**Kick-off: liquid-cooled motor spindle for the new machining centre**

The machine builders we supply want a milling spindle with its own motor, as a cartridge that can be exchanged on the machine. We expect to make 300 a year. It is a premium product: accuracy and short stoppages matter more to the buyer than price.

**Work**
- At least 11 kW continuous at 12,000 rpm, and a top speed of at least 20,000 rpm.
- Side force up to 1.5 kN at the spindle face.
- HSK-E40 holders to DIN 69893, pulled in with at least 6.5 kN.
- Half a million automatic tool changes. Losing any supply must never release a tool.
- The control must be able to tell "released", "clamped" and "no tool" apart.
- Coolant through the tool and onto it, with spare outlets for more jets. The nose works in flood coolant and chips.

**Fit**
- The headstock has a 150 mm H6 bore, 230 mm long and open at the rear. Its front face takes eight M8 screws on a 170 mm circle, at angles we may choose.
- The cartridge goes in from the front. Ahead of the headstock there is room for 210 mm across.
- Overall length up to 600 mm, mass up to 50 kg.

**Supplies at the rear**
- 380 V inverter, which reads a 1 Vpp encoder and a motor temperature sensor.
- Water-glycol, 5 L/min at 4 bar. Hydraulic oil at 50 bar. Clean air at 6 bar and below. Tool coolant at 40 bar, flood coolant at 6 bar.

**Service**
- The tool gripper must be replaceable from the front with the spindle in the machine.
- The tool-state signals must be adjustable without dismantling the spindle.

**Our shop**
We are a precision turning and grinding shop with hand assembly. The budget covers one dedicated press or mould tool, no more.

## Design

**What fits round a 30 mm taper**

The HSK-E40 socket fixes the front of the shaft: a 40 mm face and a taper of 30 mm at the gauge plane. Cleaning air also has to reach that face, so the bearings need a shaft of about 45 mm. I choose two sealed, greased hybrid angular-contact bearings, 45 x 75 x 16, back to back. I design for 24,000 rpm, a fifth above the memo. Mean diameter times speed is then 60 x 24,000 = 1.44 million, just inside the usual 1.5 million for grease. A 55 x 90 pair would be stiffer, but it reaches 72.5 x 20,000 = 1.45 million at the memo's speed alone, and its seat takes the room I want for cooling water.

A 28 mm spacer sets the balls 44 mm apart. With 15 degree contact the pair supports the shaft as if at two points 60 mm apart, the first 34 mm behind the face. If the rear bearings carried nothing, 1.5 kN at the face would load the first bearing with 1.5 x 94 / 60 = 2.4 kN.

At the rear I put two 35 x 62 x 14 bearings in tandem. Fixing them in the housing would be simpler, but the 196 mm of shaft between the two pairs, 40 K warmer than the housing, grows by 196 x 0.000012 x 40 = 0.09 mm. So they sit in a carrier that slides with 0.015 mm of play, and six coil springs push it rearward.

**The motor**

At 12,000 rpm, 13 kW means 10.3 Nm. A rotor 65.2 mm across and 110 mm long carries that at an air-gap shear of 10.3 / (2 x pi x 0.0326² x 0.11) = 14 kPa, modest for a water-cooled motor. I choose four poles. With 0.7 T in the gap, the 8 mm of iron behind the slots sees 0.7 x 66 / 4 / 8 = 1.4 T. Two poles would double that to 2.9 T, beyond saturation, and there is no room for a thicker ring.

The one dedicated tool goes into a lamination die, since the rotor disc can come out of the stator's bore. That rules out a die-cast aluminium cage. Instead, 22 copper bars pass through closed slots and two CuCr1Zr end rings, and are brazed from the outside. At 24,000 rpm the rim runs at 82 m/s. A plain ring would carry about 8,900 x 82² = 60 MPa from its own mass, too near the yield of soft copper.

**Pulling hard with a short spring**

Springs must hold the tool, since oil pressure can fail. Sixty disc springs of 25 x 12.2 x 1.5 in series fit inside the rear of the shaft. Each is flexed 0.28 mm with a tool clamped, which gives about 2.1 kN. Pulling 6.5 kN directly would take packs of at least three: 60 x 5.05 = 303 mm free instead of 123 mm, and a spindle of about 680 mm. So I multiply the force. A cone with a 15 degree slope spreads six fingers behind the holder's 30 degree shoulder. With gripper paste, at a friction of 0.1, I estimate 7.6 kN.

One tool change flexes each disc by only 5 / 60 = 0.08 mm, which helps their life. The hollow drawbar carries the coolant. Its weakest loaded section, 8.6 mm outside and 4 mm inside, sees 2,100 / 45.5 = 46 MPa with a tool clamped.

A ring piston at the rear releases the tool. At 50 bar it gives 5 x pi / 4 x (50² - 30²) = 6.3 kN. The discs need about 2.6 kN and the return spring up to 0.85 kN, so some 27 bar already moves it. With no tool it stands 1 mm clear of the drawbar nut, so nothing touches while the shaft turns. A release unit that grips the shaft would spare the bearings, but adds parts and length. I bolt the cylinder to the rear plate and let the standing front bearings take the push: about 2.7 kN normally, and 5.4 kN on a stuck holder.

Three inductive sensors look at a 2 mm rim on the drawbar nut, each placed for one state. They sit under a hatch that starts 259 mm behind the mounting face, clear of the 230 mm bore.

**Water, coolant and air in one wall**

Loose hoses can't pass a 150 mm bore, so water, flood coolant and seal air run forward through 5 mm drillings on a 135 mm circle, with an O-ring at each joint. Water enters at the rear, follows a groove 6 wide and 4 deep round the stator, circles the front bearing seat and returns. At about 2 kW of heat, 5 L/min warms by some 6 K.

One of the flange's cross drillings decides a bolt angle. At even pitch, one M8 clearance hole would break into the flood drilling, so it moves to 60 degrees.

A rubbing lip at the nose would run on a 65 mm ring at 68 m/s at 20,000 rpm, far too fast for it. I use air instead: it leaves through a gap of 0.15 mm round the turning ring. The gap toward the bearings is 0.1 mm, and between its two lands lies a trap with vents to the outside. A collar round the nose carries the flood coolant to four ports, one with a nozzle and three plugged.

**Making and joining the pieces**

Three hundred a year suits turned and ground parts. Flange, housing and rear support are 42CrMo4, joined by registers without play and drawn home by M6 screws. The shaft is case-hardened 16MnCr5. The rear housing and plate, away from the bearing seats, are anodised aluminium. The hatch is laser-cut and rolled, and the cable guard is printed in PA12. Bearings, discs, rotary union, sensors, encoder and sockets are bought. At 28.5 A continuous and 35 A for short periods, the motor is too much for a 30 A M23 power socket, so it gets an M40.

The wound stator is shrunk into its sleeve and the sleeve into the housing. Flange and rear support follow. The balanced shaft, with rotor and front bearings, slides in from the front; then come the cover, seal, collar and rear bearings. The drawbar goes in from the front and the discs from behind, then the gripper from the front. Sensors and wiring are fitted while the rear is open. Then the rear housing, release unit and union close it.

**Against the memo**

- 11 kW at 12,000 rpm: not shown yet. The air-gap shear allows 13 kW, but continuous power depends on the winding temperature, which is to be worked out and tested. At 24,000 rpm I expect 8 kW at most.
- 20,000 rpm: designed for 24,000, but not proven. The bearings run at 60 x 20,000 = 1.2 million, and the front pair's preload lowers the usual 1.5 million. That limit, the critical speed and the rotor stress are to be worked out; the run-in temperature is to be tested.
- 1.5 kN side force: the bending stress it adds in the shaft stays under 10 MPa; bearing life is to be calculated from the 2.4 kN and the buyer's duty, which we must ask for, then tested.
- 6.5 kN pull: 7.6 kN estimated with fresh paste, but about 6 kN if friction rises to 0.15, which misses. It needs measuring and a greasing interval, and the cone's slope or the disc force must change so that 0.15 still gives 6.5 kN.
- Half a million changes: to be tested, on the discs and on the front bearings that take each release.
- Tool kept when a supply fails: met, springs alone hold it.
- Three tool states: one sensor each; to be tested, since the rim moves only 2 mm between "clamped" and "no tool", and a sensor is 5 mm wide. If one sees the rim in both states, the rim or the sensor positions must change.
- Coolant through and onto the tool, spare outlets: met, with three spare ports. Sealing in flood coolant is to be tested.
- Headstock fit: met, 150 h6 on two bands and 149.4 mm elsewhere behind the flange, with eight M8 clearance holes on the 170 mm circle.
- 210 mm at the front: met, 190 mm.
- 600 mm long: met, 499 mm at rest and 506 mm with the gripper pushed forward.
- 50 kg: met, 42 kg.
- Supplies: each has its connection, and the oil has pressure in hand; whether 4 bar drives 5 L/min through the water groove is to be tested.
- Gripper from the front: met. A key turns the cone out while a hexagon holds the drawbar and a strap wrench on the nose ring holds the shaft.
- Signals adjustable in place: met through the hatch.
- One dedicated tool: met, the lamination die.
- Price: not costed.
- Accuracy and short stoppages: both open. The buyer must name a run-out limit; run-out and exchange times are then to be measured.

Two compromises remain. The water circles only the second front bearing; the first is cooled through the steel, and its temperature must be calculated before release. And opening the rear end means releasing the socket pins, since the wires run through the rear plate, and unscrewing the power socket, which covers a tie screw.

design.py (build123d, millimetres) builds the pieces and their assembly, and ends with product, the parts list, where each made piece names the folder of its shop programs. Its other words: bodies: what moves as one, the first standing still; joins: how the copies of a body hold; joints: a tree, each at 0 in the pose drawn; flexible: thin and springy; stops: copies that meet at the end of a range; followers: pushed along until they touch; springs: their two ends; order: each copy with the way it comes from, and how far; show: about six seconds of the product at work; stands: false if it is held, hung or bolted down; mounted: what a wall, door or bench holds; part_of: the larger machine; in_place: wound, tied or threaded where it sits; yearly: how many are made in a year; spec: the ratings, loads, sizes and flows of such a product; harnesses: wires and cables with their ends, holds and runs, cut to length. Part 1 of 3:

FILE: design.py
from dataclasses import dataclass
from math import cos, dist, radians, sin, tan

from build123d import *

# Pieces round the spindle's axis have it as their z, pointing away from the tool; a name that ends in _Z is a
# distance from the socket's face. Angles run clockwise from the top, seen from the tool.

EDGE = 0.4  # chamfer on turned edges
POINT, JIG_POINT = 140, 118  # drill points
SHRINK, CORE_SHRINK = 0.04, 0.06  # interference of the shrink fits; the rotor's loses 0.04 when hot at top speed
SLIP, LOOSE = 0.04, 0.16  # play of ground and of turned fits
TIGHT, REGISTER_L = 0.01, 5  # the ground registers between the bearing seats have no play; the tie screws draw them home
UNDERCUT = 0.6, 2  # at a ground bearing shoulder: on the diameter, wide
M2_5, M3, M4, M5, M6, M8 = (2.5, 0.45), (3, 0.5), (4, 0.7), (5, 0.8), (6, 1), (8, 1.25)
M5_FINE, M10_FINE, M22_FINE, M25_FINE, M32_FINE, M35_FINE, M42_FINE = (5, 0.5), (10, 1), (22, 1.5), (25, 1.5), (32, 1.5), (35, 1.5), (42, 1.5)
G1_8, G1_4 = (9.73, 0.907), (13.16, 1.337)  # ISO 228
CAP = {2.5: (4.5, 2, 2.9, 5), 3: (5.5, 2.5, 3.4, 6), 4: (7, 3, 4.5, 7.5),  # ISO 4762: head, key, hole, counterbore
       5: (8.5, 4, 5.5, 9.5), 6: (10, 5, 6.6, 10.5), 8: (13, 6, 9, 14.5)}


def spaced(count, first=0):
    return [first + 360 * k / count for k in range(count)]


# Body
BODY_D, RELIEF_D = 150, 149.4  # h6 seat in the headstock; what lies between and behind its two bands
BODY_BORE, SPIGOT, SPIGOT_SEAL_AT, SPIGOT_FLOOR = 124, 7, 4, 3  # the rear housing sits on two sealed, hollow spigots
FLANGE_Z, FLANGE_L, FLANGE_D, FLANGE_T = 27, 82, 190, 22
NOSE_D, NOSE_L = 104, 18
HOUSING_L, BAND_L, SUPPORT_L, REAR_L, PLATE_L = 174, 26, 37, 116, 19
HOUSING_Z = FLANGE_Z + FLANGE_L
SUPPORT_Z = HOUSING_Z + HOUSING_L
REAR_Z = SUPPORT_Z + SUPPORT_L
PLATE_Z = REAR_Z + REAR_L
BOLT_CIRCLE, BOLT_ANGLES = 170, [22.5, 60, 112.5, 157.5, 202.5, 247.5, 292.5, 343.5]  # the one at 60 makes way for the flood drilling
JACK_ANGLES = spaced(2, 132.5)
WALL_CIRCLE = 135  # tie screws and passages
FRONT_TIES, SUPPORT_TIES = [20, 100, 150, 200, 260, 320], [60, 120, 180, 240, 300, 355]  # between the passages
REAR_TIES = [20, 140, 200, 260, 320]

# Services
AIR, WATER_IN, WATER_OUT, FLOOD, PURGE, OIL = 8.5, 31.5, 48.5, 73, 113, 338
SERVICES = [AIR, WATER_IN, WATER_OUT, FLOOD]
CROSS_AT, PURGE_AT = 28.5, 93  # plugged drillings in flange and rear housing
THROTTLE = 1.5  # holds the purged rear housing at about 0.1 bar
PASSAGE, AIR_HOLE, AIR_CIRCLE = 5, 3, 83
SEAT_D, SEAT_DEEP = 9, 1.15  # for an O-ring 6 x 1.5
LINK_D, LINK_W, LINK_REACH = 32, 5, 68.5  # disc-milled pockets from a bore to a passage
JACKET_CIRCLE, JACKET_W, JACKET_DEEP = 96, 10, 36  # water channel round the front bearing seat
LID_D, LID_T, LID_PLAY, LID_SEALS, LID_GROOVE = 70, 6, 0.1, (80, 112), (2.5, 1.5)
SLEEVE_L, SLEEVE_ROOT, SLEEVE_SEAL_AT, LEAD_IN = 162, 116, 5, (1.4, 2.5)  # lead-in for its rear seal: on the diameter, long
STOP_BORE, STEP_AT, STEP_BORE, STEP_L = 114, 4, 120, 8  # the sleeve's stop; the step lets its front seal pass the water pockets
HELIX_W, HELIX_LEAD, HELIX_TURNS = 6, 13, 10
HELIX_AT = (SLEEVE_L - HELIX_LEAD * HELIX_TURNS) / 2
SLEEVE_Z = HOUSING_Z + STEP_AT

# Nose
COLLAR_D, COLLAR_FACE, COLLAR_SLOPE = 150, 146, 13
COLLAR_CIRCLE, COLLAR_SCREWS = 130, [90, 180, 270, 355.5]
NOZZLE_CIRCLE, NOZZLE_ANGLES = 132, spaced(4, 45)
GALLERY_D, GALLERY_AT, COLLAR_SEAL_AT = 113, 9, 4  # flood coolant ring
COVER_Z, COVER_CIRCLE, COVER_SCREWS, COVER_JACKS, NOTCH_DEEP = 7.5, 97, spaced(6, 15), spaced(2, 165), 4.5
COVER_L = FLANGE_Z - COVER_Z
SEAL_D, SEAL_CIRCLE, SEAL_SCREWS = 87.5, 80, spaced(6, 30)
SEAL_T, SEAL_ROOM, AIR_GAP, LABYRINTH_GAP = 7, (74, 3), 0.15, 0.1  # the air gap is set with a feeler strip
TRAP_D, TRAP_Z, TRAP_W, VENT, VENT_ANGLES = 68, 23, 4, 4, [180, 240]  # vents air and drains coolant ahead of the bearings
RING_Z, RING_D, RING_CIRCLE, RING_SCREWS = 0.5, 65, 46.5, spaced(6)
BALANCE_ANGLES = [a for a in spaced(24) if a not in RING_SCREWS]
RING_L, NUT_Z, NUT_D = 15.5, 7, 60

# Tool socket: HSK-E40, DIN 69893
HSK_FACE, HSK_GAUGE, HSK_GAUGE_AT, HSK_TAPER, HSK_DEEP = 40, 30, 4, 1 / 9.98, 21
BLOW_CIRCLE, BLOW_ANGLES = 35, [30, 150, 210, 330]
CONE_Z, CONE_FACE, CONE_HEAD, CONE_BORE = -1.5, 15.4, 19.6, 8.2  # takes the holder's coolant tube, 8 x 21.5, DIN 69895
CONE_SHANK, CONE_ANGLE, CONE_L, CONE_KEY, CONE_KEY_AT = 13, 15, 55.5, 6, (23, 31)
TUBE_SEAL = (10.4, 4, 6)  # recess for an O-ring 8 x 1.5 on that tube
FINGERS, FINGER_W, CLAW_D, CLAW_Z = spaced(6), 6, 24.6, 5  # a finger's sizes are those with a holder clamped
GRIP_D, GRIP_Z, GRIP_ANGLE = 23, 11.42, 30  # the holder's inner shoulder, DIN 69893
TOUCH_D, TOUCH_Z, LAND_L, NECK_D = 17.6, 9, 2.5, 20  # the land that lies on the cone: small end and length
CLAMPED = 2  # a holder stops the drawbar so far short of its stop
HEEL_D, HEEL_Z, HEEL_L, PIVOT_D, FINGER_OPEN, FINGER_SHUT = 25.6, 32, 5, 25, 1.5, 5.9  # swing from clamped, with no tool and released
BACK_D, BACK_RAMP = 21.4, (21, 23)  # behind the holder's end the fingers are thicker
GARTER_Z, GARTER_ROOT, GARTER_GROOVE, GARTER_COIL, GARTER_WIRE = 25, 20, 2, 1.8, 0.35  # in a round groove
SPACER_D, SPACER_Z, SPACER_L, SPACER_SLOT, SPACER_TAIL = 22, 33, 11, (6.3, 5), 2
KEY, KEY_CORNERS, KEY_PLAY = 17, 18, 0.1  # hexagon in the shaft: keys the drawbar, and holds the shaft while its nuts are tightened

# Shaft and bearings
FRONT_BEARING, REAR_BEARING = (45, 75, 16, 8.7, 18), (35, 62, 14, 7.9, 16)  # bore, outside, width, ball, balls
FRONT_Z, SPACING = 34, 28
SECOND_Z = FRONT_Z + FRONT_BEARING[2] + SPACING
SHOULDER_END = SECOND_Z + FRONT_BEARING[2]
REAR_BEARING_Z, SHAFT_L, SHAFT_D, ROTOR_SEAT = 290, 344, 52, 44
WHEEL_D, WHEEL_T, WHEEL_HUB, WHEEL_L = 65, 6, 43, 12  # the encoder's, clamped between bearings and lock nut
WHEEL_Z = REAR_BEARING_Z + 2 * REAR_BEARING[2]
LOCK_NUT_Z = WHEEL_Z + WHEEL_L
CARRIER_D, CARRIER_PLAY, CARRIER_L, CARRIER_LIP, CARRIER_RIM, CARRIER_T = 72, 0.015, 34, 5, 92, 6
CARRIER_Z = REAR_BEARING_Z - CARRIER_LIP
PRELOAD_CIRCLE, PRELOAD_ANGLES, PRELOAD_POCKET, PIN_ANGLE = 83, spaced(6), 16, 30
PRELOAD_SPRING, RETURN_SPRING = (7, 1, 20), (45, 5, 44)  # outside, wire, fitted length
PRELOAD_Z = CARRIER_Z + CARRIER_L - CARRIER_T - PRELOAD_SPRING[2]

# Motor: four poles, 13 kW at 12,000 rpm
CORE_Z, CORE_L, STATOR_D, STATOR_BORE, ROTOR_D = 141, 110, 110, 66, 65.2
SLOTS, SLOT_FROM, SLOT_TO, TOOTH, SLOT_MOUTH, END_TURN_D, END_TURN_L = 24, 34.5, 47, 4.2, 2.2, 100, 26
LINER_T, SLOT_R, CUFF, WEDGE = 0.25, 1.5, 3, (4.2, 1)  # the liners stand out of the core and keep the end turns off it
BARS, BAR, BAR_R, BAR_PLAY, END_RING_L = 22, (7, 3), 28.55, 0.1, 9  # thin bridges over the bars leak little flux
LEAD_CIRCLE, LEAD_HOLE, LEAD_ANGLES, EARTH_CIRCLE, EARTH_ANGLE = 103, 6.6, [190, 258, 270, 282], 106, 300
BEAD_AT, BEAD_D, BEAD_H = 43, 4, 2  # the thermistor, at the first lead hole and away from the phases
END_TURN_R, LEAD_LEAN = 5, 35  # the phase leads leave the end turns' rounded rim, leaning toward their holes
LUG_W, LUG_HOLE, LUG_T, LUG_BARREL, LUG_REACH, LUG_TURN = 9.5, 5.3, 1.7, (5.5, 3.8, 8), 18, 10  # barrel for 6 mm2: outside, bore, long

# Drawbar and release
DISCS, DISC, DISC_PITCH = 60, (25, 12.2, 1.5), 1.8  # DIN 2093 A 25, pressed from 2.05
STACK_Z, STACK_BORE = 225, 25.5
DRAWBAR_Z, DRAWBAR_D, DRAWBAR_BORE, DRAWBAR_PLAY, BLOW_GALLERY, BUSH_L = 35, 12.1, 4, 0.1, 20, 10
PILOT_D, PILOT_L, PILOT_SEAL_AT, PILOT_GROOVE = 8, 9, 3, (6.4, 1.4)  # both ends of the drawbar, for an O-ring 6 x 1
VALVE_ROOT, VALVE_SEALS, VALVE_HOLE, VALVE_MOUTH = 9.7, (68.7, 75.7), 2.5, (12.9, 1.2)  # for two O-rings 9.5 x 1.5
TARGET_D, TARGET_T, TARGET_STEP, THREAD_L = 54, 5, 11, 12
TARGET_HUB, TARGET_RIM, TARGET_CIRCLE = 46, 2, 38
STROKE, OVERTRAVEL, PISTON_GAP, SETTING = 7, 0.5, 1, 1.5  # setting: room ahead of the drawbar nut, which sets the ejection
BUSH_Z = CONE_Z + CONE_L
STOP_Z = BUSH_Z + BUSH_L
FEED_Z, VALVE_Z = STOP_Z - 1.5, sum(VALVE_SEALS) / 2
TARGET_Z = STACK_Z + DISCS * DISC_PITCH
TARGET_END = SHAFT_L + STROKE + OVERTRAVEL + TARGET_T
DRAWBAR_L = TARGET_END + M10_FINE[0] + PILOT_L - DRAWBAR_Z
PISTON_D, PISTON_T, ROD_D, ROD_BORE, TAIL_L, TAIL_BUSH_D, SEAL_W = 50, 14, 30, 22, 16, 36, 3.3
TAIL_FIT, TAIL_BORE = 0.08, ROD_D + 0.05  # the bush stays oil-tight in the warm plate; pressing it in closes its bore by 0.05
CYLINDER_D, CYLINDER_FLOOR, CYLINDER_CIRCLE, CYLINDER_SCREWS = 74, 8, 65, spaced(6)
CYLINDER_L = CYLINDER_FLOOR + RETURN_SPRING[2] + PISTON_T
CYLINDER_END = PLATE_Z - SPIGOT_FLOOR
PISTON_Z = TARGET_END + PISTON_GAP
HEAD_END = CYLINDER_END - PISTON_Z
PISTON_SEALS = [(PISTON_D, HEAD_END - PISTON_T / 2), (ROD_D, HEAD_END + TAIL_L - 3.3)]
BOSS_D, BOSS_L, OIL_CIRCLE, OIL_HOLE, OIL_AT = 32, 16, 46, 4.2, 4.5
UNION_Z, UNION_D, UNION_STEM, UNION_REACH, UNION_GAP, UNION_HEAD, UNION_THREAD = 396, 20, 10, 24, 0.2, (32, 26), 10
LEAK_ROOM, LEAK_CIRCLE, LEAK_HOLE, LEAK_PORT_AT, LEAK_ANGLE = (18, 4, 12), 15, 3, 8, 90
UNION_SEAT = PLATE_Z + PLATE_L + BOSS_L

# Rear end
HATCH_ANGLE, HATCH_HALF, HATCH_AT, HATCH_L, HATCH_R, HATCH_GAP = 90, 32.5, 6, 69, 3, 0.3
HATCH_SCREW_HALF, HATCH_SCREW_IN, HATCH_SINK = 29, 4.5, 6.8
HATCH_T, WINDOW, WINDOW_AT = 2.5, (41, 52, 5.5), 6.5
GASKET_T, GASKET_ROOM, GASKET_HALF = 1.5, 1, 25.5  # free, squeezed, half the angle of its opening
HATCH_SEAT = HATCH_T + GASKET_ROOM
PORT_CIRCLE, FLOOD_CIRCLE, FLOOD_PORT, AIR_PORT = 132, 129, 77, 5
SMALL_ADAPTER, WATER_ADAPTER, FLOOD_ADAPTER = (G1_8, 13, 11), (G1_8, 13, 17), (G1_4, 17, 17)  # thread, hexagon, height
SOCKET_ANGLES = POWER_ANGLE, SIGNAL_ANGLE, SENSOR_ANGLE = 275, 210, 150  # between the plate's screws
SOCKET_CIRCLE, WIRE_HOLE, WIRE_CHAMFER = 98, 20, 1
M40_SHELL, M23_SHELL = (M32_FINE, 41, 40, 36), (M25_FINE, 27, 23, 22)  # thread in the plate, hexagon, coupling thread, height
M40_INSERT, M23_INSERT = (35, 6, 20), (20, 2, 12)  # diameter; from and to, above the plate
BARB, BARB_L, BARB_W, LATCH_T, LATCH_L = 0.4, 2, 4, 1, 8  # two latches hold an insert in its shell
POWER_PINS, SIGNAL_PINS, SENSOR_PINS = (3.6, {16: 4}), (1, {13: 11, 7: 5, 0: 1}), (1, {13: 9, 5: 3})  # diameter; how many on each circle
SENSORS = [(a, TARGET_END - TARGET_RIM / 2 - drawn) for a, drawn in [(72, STROKE + 0.5), (97, CLAMPED), (122, -0.5)]]  # released, clamped, no tool
SENSOR_GAP, SENSOR_L, ENCODER_ANGLE, ENCODER_HALF, ENCODER_W, ENCODER_H = 0.5, 20, 165, 12, 30, 17
ENCODER_OUTLET = 45.5, ENCODER_W / 2, 12  # its cable leaves sideways, which gives the service loop the whole length of the room
BRACKET_R, BRACKET_T, BRACKET_W, BRACKET_FOOT, BRACKET_H = 37, 2, 15, 21, 39
BRACKET_SLOT, BRACKET_SLOT_AT, BRACKET_HALF, DECK_CIRCLE, DECK_D = 5.5, 20, 4.5, 108, 118
GUARD_BORE, GUARD_T, GUARD_H, GUARD_FEET = 77, 3, 48, [228, 340, 42]
GUARD_WINDOW, SHELF_ARC, SHELF_D = (55, 88), (55, 93), 106  # arcs: from, through
BRIDGE, BRIDGE_ROOF, TIE_SLOT = (5, 9), 1.8, (2.2, 5)  # across and along the wires; the slot under the roof takes ties to 3.6 wide
WALL_TIES = [(310, 22, 4, 90), (350, 24, 4, 90), (210, 14, 8, 80)]  # phases, power, signal: angle, over the deck, off the wall, lean
SHELF_CIRCLE, SHELF_TIE_AT, SHELF_TIE_H = 96, 19, 4  # a tie so many degrees past each sensor
SENSOR_GRIP = BRACKET_R - TARGET_D / 2 - SENSOR_GAP
DECK_Z = REAR_Z + SPIGOT_FLOOR  # the support's rear face, which carries the sensors


def steps(z, *lengths):
    """Corners (diameter, z) of a turned face, from (diameter, to z) or, for a cone, (diameter, diameter, to z)."""
    corners = []
    for *diameters, end in lengths:
        corners += [p for p in [(diameters[0], z), (diameters[-1], end)] if p not in corners[-1:]]
        z = end
    return corners


@dataclass
class Section:
    """A turned piece. Grooves (outside) and recesses (inside) are (root diameter, from z, to z)."""
    outside: list
    inside: list
    grooves: list = ()
    recesses: list = ()
    edge: float = EDGE

    def outline(self):
        """Corners (radius, z), with the square outer corners chamfered."""
        corners, outline = [(d / 2, z) for d, z in self.outside + self.inside[::-1]], []
        for a, b, c in zip(corners[-1:] + corners, corners, corners[1:] + corners[:1]):
            turn = ((b[0] - a[0]) * (c[1] - b[1]) - (b[1] - a[1]) * (c[0] - b[0])) / dist(a, b) / dist(b, c)
            if self.edge and b[0] and turn > 0.95 and min(dist(a, b), dist(b, c)) > 1.5 * self.edge:
                outline += [tuple(v + (w - v) * self.edge / dist(b, p) for v, w in zip(b, p)) for p in (a, c)]
            else:
                outline.append(b)
        return outline


@dataclass
class Holes:
    """Like holes. Each place has its origin in the mouth and its z along the drill."""
    name: str
    places: list
    d: float = 0
    depth: float = 0
    counterbore: tuple = ()  # diameter, depth
    thread: tuple = ()  # diameter, pitch, depth
    reamed: bool = False
    point: float = POINT


def axial(circle, angles, z=0, way=1):
    return [Rot(0, 0, a) * Pos(circle / 2, 0, z) * Rot(0, 90 - 90 * way, 0) for a in angles]


def radial(circle, angles, z):
    return [Rot(0, 0, a) * Pos(circle / 2, 0, z) * Rot(0, -90, 0) for a in angles]


def tapped(name, places, thread, depth, counterbore=()):
    d, pitch = thread
    return Holes(name, places, round(20 * (d - pitch)) / 20, round(depth + 2 * pitch, 1), counterbore, (d, pitch, depth))


def sunk(name, places, size, through):
    return Holes(name, places, CAP[size][2], through, (CAP[size][3], size + 0.5))


def seats(places, d=SEAT_D):
    return Holes("O-ring seats", places, counterbore=(d, SEAT_DEEP))


def spun(corners):
    with BuildPart() as part:
        with BuildSketch(Plane.XZ):
            Polygon(*corners, align=None)
        revolve(axis=Axis.Z)
    return part.part


def tube(outside, bore, start, end):
    return spun([(bore / 2, start), (outside / 2, start), (outside / 2, end), (bore / 2, end)])


def turn(section):
    add(spun(section.outline()))
    for root, start, end in section.grooves:
        add(tube(FLANGE_D, root, start, end), mode=Mode.SUBTRACT)
    for root, start, end in section.recesses:
        add(tube(root, 0, start, end), mode=Mode.SUBTRACT)


def drill(table):
    for holes in table:
        cuts = [tube(size[0], 0, 0, size[-1]) for size in (holes.counterbore, holes.thread) if size]
        if holes.d:
            r = holes.d / 2
            cuts.append(spun([(0, 0), (r, 0), (r, holes.depth), (0, holes.depth + r / tan(radians(holes.point / 2)))]))
        for cut in cuts:
            with Locations(*holes.places):
                add(cut, mode=Mode.SUBTRACT)


def link(pockets):
    for angle, z in pockets:
        with Locations(*axial(2 * LINK_REACH - LINK_D, [angle], z)):
            Cylinder(LINK_D / 2, LINK_W, mode=Mode.SUBTRACT)


def hexagon(across, start, end, mode=Mode.ADD):
    with BuildSketch(Plane.XY.offset(start), mode=Mode.PRIVATE) as flats:
        RegularPolygon(across / 2, 6, major_radius=False)
    extrude(flats.sketch, amount=end - start, mode=mode)


# ---- Body

JACKET_AT, SHOULDER_AT = FLANGE_L - REGISTER_L - LID_T, SHOULDER_END - FLANGE_Z
FLANGE = Section(steps(0, (NOSE_D, NOSE_L), (FLANGE_D - 2, FLANGE_D, NOSE_L + 1), (FLANGE_D, NOSE_L + FLANGE_T), (BODY_D, FLANGE_L)),
                 steps(0, (FRONT_BEARING[1], SHOULDER_AT), (69, JACKET_AT), (BODY_BORE, FLANGE_L)),
                 recesses=[(FRONT_BEARING[1] + UNDERCUT[0], SHOULDER_AT - UNDERCUT[1], SHOULDER_AT)])
FLANGE_FRONT = [
    Holes("Mounting holes", axial(BOLT_CIRCLE, BOLT_ANGLES, NOSE_L), CAP[8][2], FLANGE_T + 1, (CAP[8][3], 9)),
    Holes("Tie screw seats", axial(WALL_CIRCLE, FRONT_TIES, NOSE_L), counterbore=(CAP[6][3], 6.5)),
    tapped("Collar threads", axial(COLLAR_CIRCLE, COLLAR_SCREWS, NOSE_L), M4, 8),
    tapped("Cover threads", axial(COVER_CIRCLE, COVER_SCREWS), M4, 12),
    Holes("Seal air outlet", axial(AIR_CIRCLE, [AIR]), AIR_HOLE, CROSS_AT),
    Holes("Flood outlet", axial(GALLERY_D - 4, [FLOOD], NOSE_L), 4, CROSS_AT - NOSE_L)]
FLANGE_BACK = [
    tapped("Jacking threads", axial(BOLT_CIRCLE, JACK_ANGLES, NOSE_L + FLANGE_T, -1), M8, FLANGE_T + 2.5),
    Holes("Tie screw holes", axial(WALL_CIRCLE, FRONT_TIES, FLANGE_L, -1), CAP[6][2], FLANGE_L - NOSE_L - 5),
    Holes("Passages", axial(WALL_CIRCLE, SERVICES, FLANGE_L, -1), PASSAGE, FLANGE_L - CROSS_AT),
    Holes("Jacket feeds", axial(JACKET_CIRCLE, [WATER_IN, WATER_OUT], JACKET_AT - JACKET_DEEP, -1), PASSAGE, JACKET_AT - JACKET_DEEP - CROSS_AT),
    seats(axial(WALL_CIRCLE, SERVICES, FLANGE_L, -1))]
FLANGE_RIM = [
    Holes("Air cross drilling", radial(FLANGE_D, [AIR], CROSS_AT), PASSAGE, (FLANGE_D - AIR_CIRCLE) / 2 + 0.5, thread=(*M6, 8), point=JIG_POINT),
    Holes("Water cross drillings", radial(FLANGE_D, [WATER_IN, WATER_OUT], CROSS_AT), 6.8, (FLANGE_D - JACKET_CIRCLE) / 2 + 2, thread=(*M8, 11), point=JIG_POINT),
    Holes("Flood cross drilling", radial(FLANGE_D, [FLOOD], CROSS_AT), 8.8, (FLANGE_D - GALLERY_D) / 2 + 4, (16, 3.5), (*G1_8, 13.5))]


def make_flange():
    with BuildPart() as flange:
        turn(FLANGE)
        with BuildSketch(Plane.XY.offset(JACKET_AT)):  # the water goes the long way round
            with BuildLine(mode=Mode.PRIVATE) as path:
                CenterArc((0, 0), JACKET_CIRCLE / 2, WATER_OUT, 360 + WATER_IN - WATER_OUT)
            SlotArc(path.edge(), JACKET_W)
        extrude(amount=-JACKET_DEEP, mode=Mode.SUBTRACT)
        for d in LID_SEALS:
            add(tube(d + LID_GROOVE[0], d - LID_GROOVE[0], JACKET_AT - LID_GROOVE[1], JACKET_AT), mode=Mode.SUBTRACT)
        drill(FLANGE_FRONT + FLANGE_BACK + FLANGE_RIM)
    return flange.part


JACKET_LID = Section(steps(0, (BODY_BORE - LOOSE, LID_T - LID_PLAY)), steps(0, (LID_D, LID_T - LID_PLAY)))


def make_jacket_lid():
    """Closes the flange's water channel; the housing's register holds it."""
    with BuildPart() as lid:
        turn(JACKET_LID)
    return lid.part


HOUSING = Section(steps(-REGISTER_L, (BODY_BORE + TIGHT, 0), (RELIEF_D, HOUSING_L - BAND_L), (BODY_D, HOUSING_L)),
                  steps(-REGISTER_L, (STOP_BORE, STEP_AT), (STEP_BORE, STEP_AT + STEP_L), (STEP_BORE, BODY_BORE, STEP_AT + STEP_L + 5),
                        (BODY_BORE, HOUSING_L - LEAD_IN[1]), (BODY_BORE, BODY_BORE + LEAD_IN[0], HOUSING_L)))
HOUSING_LINKS = [(WATER_IN, STEP_AT + z) for z in (HELIX_AT, SLEEVE_L - HELIX_AT)]
HOUSING_FRONT, HOUSING_BACK = ([
    tapped("Tie screw threads", axial(WALL_CIRCLE, ties, z, way), M6, 11.5),
    Holes("Water to the sleeve", axial(WALL_CIRCLE, [WATER_IN], z, way), PASSAGE, abs(pocket - z) + LINK_W / 2)]
    for (ties, z, way), (_, pocket) in zip([(FRONT_TIES, 0, 1), (SUPPORT_TIES, HOUSING_L, -1)], HOUSING_LINKS))
HOUSING_LONG = [Holes("Passages", axial(WALL_CIRCLE, [AIR, WATER_OUT, FLOOD]), PASSAGE, HOUSING_L + 1)]


def make_housing():
    with BuildPart() as housing:
        turn(HOUSING)
        drill(HOUSING_FRONT + HOUSING_BACK + HOUSING_LONG)
        link(HOUSING_LINKS)
    return housing.part


SLEEVE_SEALS = [(STEP_BORE - 4, SLEEVE_SEAL_AT), (BODY_BORE - 4, SLEEVE_L - SLEEVE_SEAL_AT)]
SLEEVE = Section(steps(0, (STEP_BORE - LOOSE, HELIX_AT), (BODY_BORE + SHRINK, SLEEVE_L)),
                 steps(0, (STATOR_D - 3, CORE_Z - SLEEVE_Z), (STATOR_D, CORE_Z + CORE_L - SLEEVE_Z), (STATOR_D + 0.5, SLEEVE_L)),
                 [(root, z - SEAL_W / 2, z + SEAL_W / 2) for root, z in SLEEVE_SEALS]
                 + [(SLEEVE_ROOT - 0.5, z - HELIX_W / 2 - 1, z + HELIX_W / 2 + 1) for z in (HELIX_AT, SLEEVE_L - HELIX_AT)])


def make_cooling_sleeve():
    with BuildPart() as winding:  # one turn of the water groove
        with BuildSketch(Plane.XZ):
            with Locations((SLEEVE_ROOT / 2, 0)):
                Rectangle(HELIX_W, HELIX_W, align=(Align.MIN, Align.CENTER))
        sweep(path=Edge.make_helix(HELIX_LEAD, HELIX_LEAD, SLEEVE_ROOT / 2), is_frenet=True)
    with BuildPart() as sleeve:
        turn(SLEEVE)
        for k in range(HELIX_TURNS):
            with Locations((0, 0, HELIX_AT + k * HELIX_LEAD)):
                add(winding.part, mode=Mode.SUBTRACT)
    return sleeve.part


DECK, SUPPORT_END = DECK_Z - SUPPORT_Z, SUPPORT_L + SPIGOT
POCKET_AT = PRELOAD_Z + PRELOAD_POCKET - SUPPORT_Z
SPIGOT_AT = SLEEVE_Z + SLEEVE_L + 0.3 - SUPPORT_Z  # short of the sleeve, so that the faces close
SUPPORT = Section(steps(SPIGOT_AT, (BODY_BORE + TIGHT, 0), (RELIEF_D, SUPPORT_L), (BODY_BORE - SLIP, SUPPORT_END - 1.5), (BODY_BORE - SLIP, BODY_BORE - 1, SUPPORT_END)),
                  steps(SPIGOT_AT, (STATOR_D, 3), (CARRIER_D, POCKET_AT), (CARRIER_RIM + 2, DECK), (DECK_D, SUPPORT_END)))
BRACKET_SCREWS = [a + side * BRACKET_HALF for a, _ in SENSORS for side in (-1, 1)]
ENCODER_SCREWS = [ENCODER_ANGLE - ENCODER_HALF, ENCODER_ANGLE + ENCODER_HALF]
SUPPORT_HOLES = [
    sunk("Tie screw holes", axial(WALL_CIRCLE, SUPPORT_TIES, SUPPORT_L, -1), 6, SUPPORT_L + 1),
    tapped("Rear tie threads", axial(WALL_CIRCLE, REAR_TIES, SUPPORT_L, -1), M6, 13.5),
    Holes("Passages", axial(WALL_CIRCLE, SERVICES, SUPPORT_L, -1), PASSAGE, SUPPORT_L + 1),
    Holes("Lead holes", axial(LEAD_CIRCLE, LEAD_ANGLES, DECK, -1), LEAD_HOLE, DECK - 2),
    Holes("Spring pockets", axial(PRELOAD_CIRCLE, PRELOAD_ANGLES, POCKET_AT, -1), counterbore=(PRELOAD_SPRING[0] + 0.5, PRELOAD_POCKET)),
    Holes("Pin hole", axial(PRELOAD_CIRCLE, [PIN_ANGLE], POCKET_AT, -1), 4, 10, reamed=True),
    tapped("Bracket and guard threads", axial(DECK_CIRCLE, BRACKET_SCREWS + GUARD_FEET, DECK, -1), M3, 8),
    tapped("Encoder threads", axial(DECK_CIRCLE, ENCODER_SCREWS, DECK, -1), M4, 9.5),
    tapped("Earth thread", axial(EARTH_CIRCLE, [EARTH_ANGLE], DECK, -1), M5, 9.5)]
SUPPORT_FRONT = [seats(axial(WALL_CIRCLE, SERVICES))]


def make_rear_support():
    with BuildPart() as support:
        turn(SUPPORT)
        drill(SUPPORT_HOLES + SUPPORT_FRONT)
    return support.part


REAR_SEALS = SPIGOT_SEAL_AT, REAR_L - SPIGOT_SEAL_AT
REAR = Section(steps(0, (RELIEF_D, REAR_L)), steps(0, (BODY_BORE, REAR_L)), recesses=[(BODY_BORE + 2.3, z - 1, z + 1) for z in REAR_SEALS])
REAR_FRONT = [seats(axial(WALL_CIRCLE, SERVICES))]
REAR_BACK = [
    Holes("Purge passage", axial(WALL_CIRCLE, [PURGE], REAR_L, -1), PASSAGE, REAR_L - PURGE_AT),
    seats(axial(WALL_CIRCLE, SERVICES + [PURGE], REAR_L, -1))]
REAR_LONG = [Holes("Passages", axial(WALL_CIRCLE, SERVICES), PASSAGE, REAR_L + 1),
             Holes("Tie screw holes", axial(WALL_CIRCLE, REAR_TIES), CAP[6][2], REAR_L + 1)]


def hatch_screws(d, start=HATCH_AT):
    return [place for z in (HATCH_SCREW_IN, HATCH_L - HATCH_SCREW_IN)
            for place in radial(d, [HATCH_ANGLE - HATCH_SCREW_HALF, HATCH_ANGLE + HATCH_SCREW_HALF], start + z)]


REAR_SIDE = [tapped("Hatch threads", hatch_screws(RELIEF_D - 2 * HATCH_SEAT), M3, 5.5),
             Holes("Purge cross drilling", radial(RELIEF_D, [PURGE], PURGE_AT), 6.8, 8.5, thread=(*M8, 7), point=JIG_POINT),  # its plug lets condensate out
             Holes("Purge throttle", radial(RELIEF_D, [PURGE], PURGE_AT), THROTTLE, 14, point=JIG_POINT)]


def hatch_shell(deep, thick, gap=0, half=HATCH_HALF):
    """The hatch's outline, longer by a gap at each end, as a piece of a tube whose bore lies so deep in the rear housing."""
    with BuildPart() as shell:
        with BuildSketch(Plane.XZ.rotated((0, 0, HATCH_ANGLE - half))):
            with Locations((RELIEF_D / 2 - deep, -gap)):
                Rectangle(thick, HATCH_L + 2 * gap, align=Align.MIN)
        revolve(axis=Axis.Z, revolution_arc=2 * half)
        fillet([e for e in shell.edges() if abs(e.length - thick) < 1e-6], HATCH_R)
    return shell.part


def make_rear_housing():
    with BuildPart() as housing:
        turn(REAR)
        with Locations((0, 0, HATCH_AT)):
            add(hatch_shell(HATCH_SEAT, 2 * HATCH_SEAT, HATCH_GAP), mode=Mode.SUBTRACT)
        with BuildSketch(Plane.XZ):
            with Locations((-WINDOW_AT, HATCH_AT + HATCH_L / 2)):
                RectangleRounded(*WINDOW)
        extrude(amount=-BODY_D, mode=Mode.SUBTRACT)
        drill(REAR_FRONT + REAR_BACK + REAR_LONG + REAR_SIDE)
    return housing.part


def make_hatch():
    with BuildPart() as hatch:
        add(hatch_shell(HATCH_T, HATCH_T))
        with Locations(*[place * Rot(180, 0, 0) for place in hatch_screws(RELIEF_D, 0)]):
            CounterSinkHole(CAP[3][2] / 2, HATCH_SINK / 2, 2 * HATCH_T, counter_sink_angle=90)
    return hatch.part


def make_hatch_gasket():
    """Closed-cell foam, at its free thickness."""
    with BuildPart() as gasket:
        add(hatch_shell(HATCH_SEAT, GASKET_T))
        add(hatch_shell(2 * HATCH_SEAT, 2 * HATCH_SEAT, (WINDOW[1] - HATCH_L) / 2, GASKET_HALF), mode=Mode.SUBTRACT)
        drill([Holes("Screw holes", hatch_screws(RELIEF_D, 0), CAP[3][2], 2 * HATCH_SEAT)])
    return gasket.part


TAIL_BUSH_L, PLATE_END = TAIL_L + 1, PLATE_L + BOSS_L
PILOT_END = PLATE_END - UNION_THREAD - 3
PLATE = Section(steps(-SPIGOT, (BODY_BORE - 1, BODY_BORE - SLIP, 1.5 - SPIGOT), (BODY_BORE - SLIP, 0), (RELIEF_D, PLATE_L), (BOSS_D, PLATE_END)),
                steps(-SPIGOT, (CYLINDER_D, -SPIGOT_FLOOR), (TAIL_BUSH_D, TAIL_BUSH_L - SPIGOT_FLOOR), (UNION_D, PILOT_END), (M22_FINE[0], PLATE_END)),
                recesses=[(M22_FINE[0] + 0.4, PILOT_END, PILOT_END + 3)])
SMALL_PORTS = axial(PORT_CIRCLE, [AIR_PORT, OIL, PURGE], PLATE_L, -1)
WATER_PORTS = axial(PORT_CIRCLE, [WATER_IN, WATER_OUT], PLATE_L, -1)
FLOOD_PORTS = axial(FLOOD_CIRCLE, [FLOOD_PORT], PLATE_L, -1)
SOCKET_PLACES = axial(SOCKET_CIRCLE, SOCKET_ANGLES, PLATE_L, -1)
WIRE_MOUTHS = axial(SOCKET_CIRCLE, SOCKET_ANGLES, -SPIGOT)
PLATE_BACK = [
    tapped("G1/8 ports", SMALL_PORTS + WATER_PORTS, G1_8, 10),
    tapped("G1/4 port", FLOOD_PORTS, G1_4, 12.5),
    *[Holes(name, places, WIRE_HOLE, PLATE_L + SPIGOT + 1, (d - pitch, 16), (d, pitch, 13))
      for name, places, (d, pitch) in [("Power socket thread", SOCKET_PLACES[:1], M32_FINE), ("Signal and sensor socket threads", SOCKET_PLACES[1:], M25_FINE)]],
    sunk("Tie screw holes", axial(WALL_CIRCLE, REAR_TIES, PLATE_L, -1), 6, PLATE_L + 1),
    sunk("Cylinder screw holes", axial(CYLINDER_CIRCLE, CYLINDER_SCREWS, PLATE_L, -1), 5, PLATE_L + SPIGOT_FLOOR + 1),
    Holes("Oil inlet", SMALL_PORTS[1:2], OIL_HOLE, PLATE_L - OIL_AT)]
PLATE_FRONT = [Holes("Passages", axial(WALL_CIRCLE, SERVICES + [PURGE]), PASSAGE, 9),
               Holes("Oil outlet", axial(OIL_CIRCLE, [OIL], -SPIGOT_FLOOR), OIL_HOLE, SPIGOT_FLOOR + OIL_AT)]
PLATE_RIM = [Holes("Oil cross drilling", radial(RELIEF_D, [OIL], OIL_AT), OIL_HOLE, (RELIEF_D - OIL_CIRCLE) / 2 + 1, thread=(*M5, 6.5), point=JIG_POINT)]


def make_rear_plate():
    with BuildPart() as plate:
        turn(PLATE)
        drill(PLATE_BACK + PLATE_FRONT + PLATE_RIM)
        with Locations(*WIRE_MOUTHS):
            Cone(WIRE_HOLE / 2 + WIRE_CHAMFER, WIRE_HOLE / 2 - WIRE_CHAMFER, 2 * WIRE_CHAMFER, align=(Align.CENTER, Align.CENTER, Align.MIN), mode=Mode.SUBTRACT)
    return plate.part


TAIL_BUSH = Section(steps(0, (TAIL_BUSH_D + TAIL_FIT, TAIL_BUSH_L)), steps(0, (ROD_D + 1.2, TAIL_BORE, 1.5), (TAIL_BORE, TAIL_BUSH_L)))


def make_tail_bush():
    """The bore in which the piston's tail seal slides."""
    with BuildPart() as bush:
        turn(TAIL_BUSH)
    return bush.part


# ---- Nose

COLLAR = Section(steps(0, (COLLAR_FACE, COLLAR_D, COLLAR_SLOPE), (COLLAR_D, NOSE_L)),
                 steps(0, (NOSE_D + 0.1, GALLERY_AT), (GALLERY_D, NOSE_L - 1.5), (GALLERY_D + 6, NOSE_L)),
                 recesses=[(NOSE_D + 3, COLLAR_SEAL_AT - 1.35, COLLAR_SEAL_AT + 1.35)])
COLLAR_LINKS = [(a, GALLERY_AT + 1 + LINK_W / 2) for a in NOZZLE_ANGLES]
COLLAR_HOLES = [tapped("Nozzle ports", axial(NOZZLE_CIRCLE, NOZZLE_ANGLES), G1_8, 10),
                sunk("Screw holes", axial(COLLAR_CIRCLE, COLLAR_SCREWS), 4, NOSE_L + 1)]


def make_collar():
    with BuildPart() as collar:
        turn(COLLAR)
        drill(COLLAR_HOLES)
        link(COLLAR_LINKS)
    return collar.part


COVER = Section(steps(0, (NOSE_D, COVER_L), (FRONT_BEARING[1] - SLIP, FRONT_Z - COVER_Z)),
                steps(0, (SEAL_D, SEAL_T), (RING_D + 1.5, RING_Z + RING_L + 1 - COVER_Z), (NUT_D + 2 * LABYRINTH_GAP, COVER_L + 1), (66, FRONT_Z - COVER_Z)),
                recesses=[(TRAP_D, TRAP_Z - TRAP_W / 2 - COVER_Z, TRAP_Z + TRAP_W / 2 - COVER_Z)])
COVER_FRONT = [Holes("Screw holes", axial(COVER_CIRCLE, COVER_SCREWS), CAP[4][2], COVER_L + 1),
               tapped("Jacking threads", axial(COVER_CIRCLE - 1, COVER_JACKS), M5, COVER_L + 2),
               tapped("Seal ring threads", axial(SEAL_CIRCLE, SEAL_SCREWS, SEAL_T), M2_5, 5.5)]
COVER_BACK = [Holes("Seal air hole", axial(AIR_CIRCLE, [AIR], COVER_L, -1), AIR_HOLE, COVER_L - SEAL_T + 0.5),
              seats(axial(AIR_CIRCLE, [AIR], COVER_L, -1), 7)]
COVER_RIM = [Holes("Vents", radial(NOSE_D, VENT_ANGLES, TRAP_Z - COVER_Z), VENT, (NOSE_D - TRAP_D) / 2 + 1, point=JIG_POINT)]


def make_front_cover():
    """Its spigot is ground on assembly to nip the outer rings."""
    with BuildPart() as cover:
        turn(COVER)
        with BuildSketch():  # counterbores, open to the rim
            with Locations(*axial(COVER_CIRCLE + CAP[4][3], COVER_SCREWS)):
                SlotCenterToCenter(CAP[4][3], CAP[4][3])
        extrude(amount=NOTCH_DEEP, mode=Mode.SUBTRACT)
        drill(COVER_FRONT + COVER_BACK + COVER_RIM)
    return cover.part


SEAL_RING = Section(steps(0, (SEAL_D - LOOSE, SEAL_T)),
                    steps(0, (RING_D + 2 * AIR_GAP, SEAL_T - SEAL_ROOM[1]), (SEAL_ROOM[0], SEAL_T)))
SEAL_HOLES = [sunk("Screw holes", axial(SEAL_CIRCLE, SEAL_SCREWS), 2.5, SEAL_T + 1)]


def make_seal_ring():
    with BuildPart() as ring:
        turn(SEAL_RING)
        with BuildSketch(Plane.XY.offset(SEAL_T)):  # leads the air to the gap
            with Locations(Rot(0, 0, AIR)):
                SlotCenterPoint((SEAL_ROOM[0] / 2, 0), (SEAL_D / 2, 0), AIR_HOLE)
        extrude(amount=-SEAL_ROOM[1], mode=Mode.SUBTRACT)
        drill(SEAL_HOLES)
    return ring.part


NOSE_RING = Section(steps(0, (RING_D, RING_L)), steps(0, (HSK_FACE + SLIP, NUT_Z - RING_Z), (NUT_D + 0.2, RING_L)))
RING_HOLES = [sunk("Screw holes", axial(RING_CIRCLE, RING_SCREWS), 2.5, NUT_Z),
              tapped("Balancing holes", axial(RING_CIRCLE, BALANCE_ANGLES), M2_5, NUT_Z + 0.5)]


def make_nose_ring():
    with BuildPart() as ring:
        turn(NOSE_RING)
        drill(RING_HOLES)
    return ring.part


# ---- Shaft and bearings

NUT_L = FRONT_Z - NUT_Z
BEARING_NUT = Section(steps(0, (NUT_D, NUT_L - 5), (SHAFT_D + 1, NUT_L)),
                      steps(0, (M42_FINE[0], THREAD_L - 2), (FRONT_BEARING[0] + SLIP, NUT_L)),
                      [(NUT_D - 3, TRAP_Z - NUT_Z - 1, TRAP_Z - NUT_Z + 1)])  # throws coolant into the cover's trap
NUT_HOLES = [tapped("Nose ring threads", axial(RING_CIRCLE, RING_SCREWS), M2_5, 6),
             Holes("Spanner holes", axial(NUT_D - 8.5, spaced(2, 30)), 4, 5)]
NUT_LOCKS = [tapped("Locking screw threads", radial(NUT_D, spaced(2, 90), THREAD_L / 2 - 1), M4, 11)]


def make_bearing_nut():
    with BuildPart() as nut:
        turn(BEARING_NUT)
        drill(NUT_HOLES + NUT_LOCKS)
    return nut.part


def socket_d(z):
    return HSK_GAUGE - (z - HSK_GAUGE_AT) * HSK_TAPER


SEAT_Z, KEY_Z, GUIDE_D = NUT_Z + THREAD_L + 1, SPACER_Z + SPACER_L, DRAWBAR_D + DRAWBAR_PLAY
SHAFT = Section(
    steps(0, (HSK_FACE, NUT_Z + 0.5), (M42_FINE[0], SEAT_Z), (FRONT_BEARING[0], SHOULDER_END), (SHAFT_D, CORE_Z - END_RING_L),
          (ROTOR_SEAT + CORE_SHRINK, CORE_Z + CORE_L + END_RING_L + 1), (ROTOR_SEAT - 2, REAR_BEARING_Z), (REAR_BEARING[0], SHAFT_L)),
    steps(0, (socket_d(0), socket_d(HSK_DEEP), HSK_DEEP), (socket_d(HSK_DEEP), HEEL_Z - 4), (SPACER_D + 0.4, HEEL_Z + HEEL_L + 0.25),
          (SPACER_D, KEY_Z), (KEY, STOP_Z), (0, STACK_Z), (STACK_BORE, SHAFT_L)),
    [(M42_FINE[0] - 2.2, SEAT_Z - 3, SEAT_Z), (M35_FINE[0] - 2.2, LOCK_NUT_Z - 1, LOCK_NUT_Z + 2),
     (FRONT_BEARING[0] - UNDERCUT[0], SHOULDER_END - UNDERCUT[1], SHOULDER_END), (REAR_BEARING[0] - UNDERCUT[0], REAR_BEARING_Z, REAR_BEARING_Z + UNDERCUT[1])],
    [(socket_d(HSK_DEEP) + 1, HSK_DEEP, HSK_DEEP + 3), (HEEL_D + 1.6, HEEL_Z, HEEL_Z + HEEL_L + 0.25), (BLOW_GALLERY, 2 * FEED_Z - STOP_Z, STOP_Z)])
SHAFT_HOLES = [Holes("Drawbar bore", axial(0, [0], STOP_Z), GUIDE_D, STACK_Z - STOP_Z + 1),
               Holes("Face air holes", axial(BLOW_CIRCLE, BLOW_ANGLES), 1.5, FEED_Z)]
SHAFT_FEEDS = [Holes("Air feeds", radial(FRONT_BEARING[0], BLOW_ANGLES, FEED_Z), 2.5, (FRONT_BEARING[0] - BLOW_GALLERY) / 2 + 0.5, thread=(*M3, 4.2), point=JIG_POINT)]
VALVE_SEAT = [(VALVE_MOUTH[0] / 2, STOP_Z), (GUIDE_D / 2, STOP_Z + VALVE_MOUTH[1])]  # leads the drawbar's front seal back in


def make_shaft():
    with BuildPart() as shaft:
        turn(SHAFT)
        hexagon(KEY, KEY_Z - 1, FEED_Z, Mode.SUBTRACT)
        drill(SHAFT_HOLES + SHAFT_FEEDS)
        add(spun([(0, STOP_Z), *VALVE_SEAT, (0, VALVE_SEAT[1][1])]), mode=Mode.SUBTRACT)
    return shaft.part


INNER_SPACER = Section(steps(0, (SHAFT_D + 1, SPACING)), steps(0, (FRONT_BEARING[0] + SLIP, SPACING)))
OUTER_SPACER = Section(steps(0, (FRONT_BEARING[1] - SLIP, SPACING)), steps(0, (65, SPACING)))


def make_inner_spacer():
    with BuildPart() as spacer:
        turn(INNER_SPACER)
    return spacer.part


def make_outer_spacer():
    with BuildPart() as spacer:
        turn(OUTER_SPACER)
    return spacer.part


CARRIER = Section(steps(0, (CARRIER_D - CARRIER_PLAY, CARRIER_L - CARRIER_T), (CARRIER_RIM, CARRIER_L)),
                  steps(0, (REAR_BEARING[1] - 6, CARRIER_LIP), (REAR_BEARING[1], CARRIER_L)),
                  recesses=[(REAR_BEARING[1] + UNDERCUT[0], CARRIER_LIP, CARRIER_LIP + UNDERCUT[1])])
CARRIER_HOLES = [Holes("Pin hole", axial(PRELOAD_CIRCLE, [PIN_ANGLE], CARRIER_L, -1), 4.3, CARRIER_T + 1)]


def make_rear_carrier():
    with BuildPart() as carrier:
        turn(CARRIER)
        drill(CARRIER_HOLES)
    return carrier.part


def make_spring(outside, wire, fitted):
    return tube(outside, outside - 2 * wire, 0, fitted)


# ---- Motor

def slot_half(r, inset=0):
    return r * tan(radians(180 / SLOTS)) - TOOTH / 2 - inset / cos(radians(180 / SLOTS))


def slot_outline(inset=0, start=SLOT_FROM):
    end = SLOT_TO - inset
    with BuildSketch() as slot:
        Polygon(*[(r, side * slot_half(r, inset)) for r, side in ((start, -1), (end, -1), (end, 1), (start, 1))], align=None)
        fillet(slot.vertices().group_by(Axis.X)[-1], SLOT_R - inset)
    return slot.sketch


def make_stator_core():
    with BuildPart() as core:
        with BuildSketch():
            Circle((STATOR_D + CORE_SHRINK) / 2)
            Circle(STATOR_BORE / 2, mode=Mode.SUBTRACT)
            with PolarLocations(0, SLOTS):
                add(slot_outline(), mode=Mode.SUBTRACT)
            with PolarLocations(SLOT_FROM, SLOTS):
                Rectangle(5, SLOT_MOUTH, mode=Mode.SUBTRACT)
        extrude(amount=CORE_L)
    return core.part


def make_slot_liner():
    with BuildPart() as liner:
        with BuildSketch(Plane.XY.offset(-CUFF)):
            add(slot_outline(0, SLOT_FROM + 0.1))
            add(slot_outline(LINER_T), mode=Mode.SUBTRACT)
        extrude(amount=CORE_L + 2 * CUFF)
    return liner.part


def make_slot_wedge():
    with BuildPart() as wedge:
        with BuildSketch(Plane.XY.offset(-CUFF)):
            Rectangle(WEDGE[1], WEDGE[0])
        extrude(amount=CORE_L + 2 * CUFF)
    return wedge.part


def make_winding():  # the end turns have aramid paper between the phases, and are taped
    bore = SLOT_FROM + WEDGE[1]
    with BuildPart() as winding:
        for start, end in ((-END_TURN_L, -CUFF), (CORE_L + CUFF, CORE_L + END_TURN_L)):
            add(tube(END_TURN_D, 2 * bore, start, end))
        rims = winding.edges().group_by(Axis.Z)
        fillet(rims[0] + rims[-1], END_TURN_R)
        with BuildSketch(Plane.XY.offset(-CUFF)):
            with PolarLocations(0, SLOTS):
                add(slot_outline(LINER_T, bore + 0.02))
        extrude(amount=CORE_L + 2 * CUFF)
    return winding.part


BAR_SLOT, BAR_SLOT_R = (BAR[0] + BAR_PLAY, BAR[1] + BAR_PLAY), BAR_R - BAR_PLAY / 2  # the bars lie on the slots' outer ends, so speed can't move them


def cut_bar_slots(length):
    with BuildSketch(mode=Mode.PRIVATE) as slots:
        with PolarLocations(BAR_SLOT_R, BARS):
            SlotOverall(*BAR_SLOT)
    extrude(slots.sketch, amount=length, mode=Mode.SUBTRACT)

def make_rotor_core():
    with BuildPart() as core:
        add(tube(ROTOR_D, ROTOR_SEAT, 0, CORE_L))
        cut_bar_slots(CORE_L)
    return core.part


def make_rotor_bar():
    """Passes through both end rings, and is brazed from their outer faces."""
    with BuildPart() as bar:
        with BuildSketch(Plane.XY.offset(-END_RING_L)):
            SlotOverall(*BAR)
        extrude(amount=CORE_L + 2 * END_RING_L)
    return bar.part


CAGE_RING = Section(steps(0, (ROTOR_D, END_RING_L)), steps(0, (ROTOR_SEAT, END_RING_L)), edge=0.2)


def make_end_ring():
    """Shrunk on the shaft with the core, which centres it."""
    with BuildPart() as ring:
        turn(CAGE_RING)
        cut_bar_slots(END_RING_L)
    return ring.part


# ---- Tool clamp

CONE_SEAT_AT = DRAWBAR_Z - CONE_Z - 1.5
CONE_THREAD_AT, CONE_CORE = CONE_SEAT_AT + PILOT_L, M10_FINE[0] - M10_FINE[1]


CORNER_AT, CONE_SLOPE = TOUCH_Z + CLAMPED - CONE_Z, 2 * tan(radians(CONE_ANGLE))  # a 45 degree ramp spreads the fingers, and the slope clamps them
CONE = Section(steps(0, (CONE_FACE - 1, CONE_FACE, 0.5), (CONE_FACE, 2), (CONE_FACE, CONE_HEAD, 5), (CONE_HEAD, round(CORNER_AT - (CONE_HEAD - TOUCH_D) / CONE_SLOPE, 2)),
                     (CONE_HEAD, TOUCH_D, CORNER_AT), (TOUCH_D, CONE_SHANK, CORNER_AT + (TOUCH_D - CONE_SHANK) / 2), (CONE_SHANK, CONE_L)),
               steps(0, (CONE_BORE + 1, CONE_BORE, 0.5), (CONE_BORE, CONE_KEY_AT[0]), (CONE_KEY, CONE_KEY_AT[1]), (CONE_KEY + 1, CONE_SEAT_AT),
                     (PILOT_D, CONE_THREAD_AT - 3), (PILOT_D, CONE_CORE, CONE_THREAD_AT - 1.5), (CONE_CORE, CONE_THREAD_AT), (M10_FINE[0], CONE_L)),
               recesses=[TUBE_SEAL], edge=0)


def make_clamping_cone():
    """Its slope and the fingers' claws and heels are coated with gripper paste: at a friction of 0.1 they pull with 7.6 kN."""
    with BuildPart() as cone:
        turn(CONE)
        hexagon(CONE_KEY, CONE_KEY_AT[0] - 1, CONE_KEY_AT[1] + 1, Mode.SUBTRACT)
    return cone.part


SHOULDER_Z, NECK_Z = (round(GRIP_Z + (GRIP_D - d) / 2 * tan(radians(GRIP_ANGLE)), 2) for d in (CLAW_D, NECK_D))
LAND_D, LAND_Z = round(TOUCH_D + LAND_L * CONE_SLOPE, 2), TOUCH_Z - LAND_L
FINGER = Section(steps(CLAW_Z, (CLAW_D - 1.2, CLAW_D, CLAW_Z + 1), (CLAW_D, SHOULDER_Z), (CLAW_D, NECK_D, NECK_Z), (NECK_D, BACK_RAMP[0]),
                       (NECK_D, BACK_D, BACK_RAMP[1]), (BACK_D, HEEL_Z), (HEEL_D, HEEL_Z + HEEL_L)),
                 steps(CLAW_Z, (LAND_D + 2 * (LAND_Z - CLAW_Z), LAND_D, LAND_Z), (LAND_D, TOUCH_D, TOUCH_Z), (TOUCH_D, CONE_SHANK + 0.1, HEEL_Z),
                       (CONE_SHANK + 0.1, CONE_SHANK + 0.5, HEEL_Z + HEEL_L)), edge=0)
FINGER_POSE = Pos(PIVOT_D / 2, 0, HEEL_Z) * Rot(0, -FINGER_OPEN, 0) * Pos(-PIVOT_D / 2, 0, -HEEL_Z)


def make_finger():
    with BuildPart() as finger:
        turn(FINGER)
        with Locations((0, 0, GARTER_Z)):
            Torus((GARTER_ROOT + GARTER_GROOVE) / 2, GARTER_GROOVE / 2, mode=Mode.SUBTRACT)
        Box(HEEL_D, FINGER_W, HEEL_Z + HEEL_L, align=(Align.MIN, Align.CENTER, Align.MIN), mode=Mode.INTERSECT)
    return finger.part


FINGER_SPACER = Section(steps(0, (SPACER_D - LOOSE, SPACER_L), (KEY_CORNERS, SPACER_L + SPACER_TAIL)), steps(0, (CONE_SHANK + 1, SPACER_L + SPACER_TAIL)), edge=0.2)


def cut_key_flats(start, end):
    with BuildSketch(Plane.XY.offset(start), mode=Mode.PRIVATE) as waste:
        Circle(KEY)
        RegularPolygon((KEY - KEY_PLAY) / 2, 6, major_radius=False, mode=Mode.SUBTRACT)
    extrude(waste.sketch, amount=end - start, mode=Mode.SUBTRACT)


def make_finger_spacer():
    """Lies loose behind the fingers' heels, and comes out with them."""
    with BuildPart() as spacer:
        turn(FINGER_SPACER)
        with PolarLocations(SPACER_D / 2, len(FINGERS)):
            Box(SPACER_D, SPACER_SLOT[0], 2 * SPACER_SLOT[1], mode=Mode.SUBTRACT)
        cut_key_flats(SPACER_L, SPACER_L + SPACER_TAIL)
    return spacer.part


DRAWBAR_STEPS = STOP_Z - DRAWBAR_Z, TARGET_Z + TARGET_STEP - SETTING - DRAWBAR_Z
PILOT_SEALS = PILOT_SEAL_AT, DRAWBAR_L - PILOT_SEAL_AT
DRAWBAR = Section(steps(0, (PILOT_D - LOOSE / 2, PILOT_L), (M10_FINE[0], DRAWBAR_STEPS[0]), (DRAWBAR_D, DRAWBAR_STEPS[1]),
                        (M10_FINE[0], DRAWBAR_L - PILOT_L), (PILOT_D - LOOSE / 2, DRAWBAR_L)),
                  steps(0, (DRAWBAR_BORE, DRAWBAR_L)),
                  [(8.6, DRAWBAR_STEPS[0] - 2, DRAWBAR_STEPS[0]), (8.6, DRAWBAR_STEPS[1], DRAWBAR_STEPS[1] + 2)]
                  + [(PILOT_GROOVE[0], z - PILOT_GROOVE[1] / 2, z + PILOT_GROOVE[1] / 2) for z in PILOT_SEALS]
                  + [(VALVE_ROOT, z - DRAWBAR_Z - half, z - DRAWBAR_Z + half) for z, half in zip((*VALVE_SEALS, VALVE_Z), (1, 1, 1.5))], edge=0.2)
DRAWBAR_CROSS = [Holes("Air cross hole", radial(DRAWBAR_D, [0], VALVE_Z - DRAWBAR_Z), VALVE_HOLE, DRAWBAR_D)]
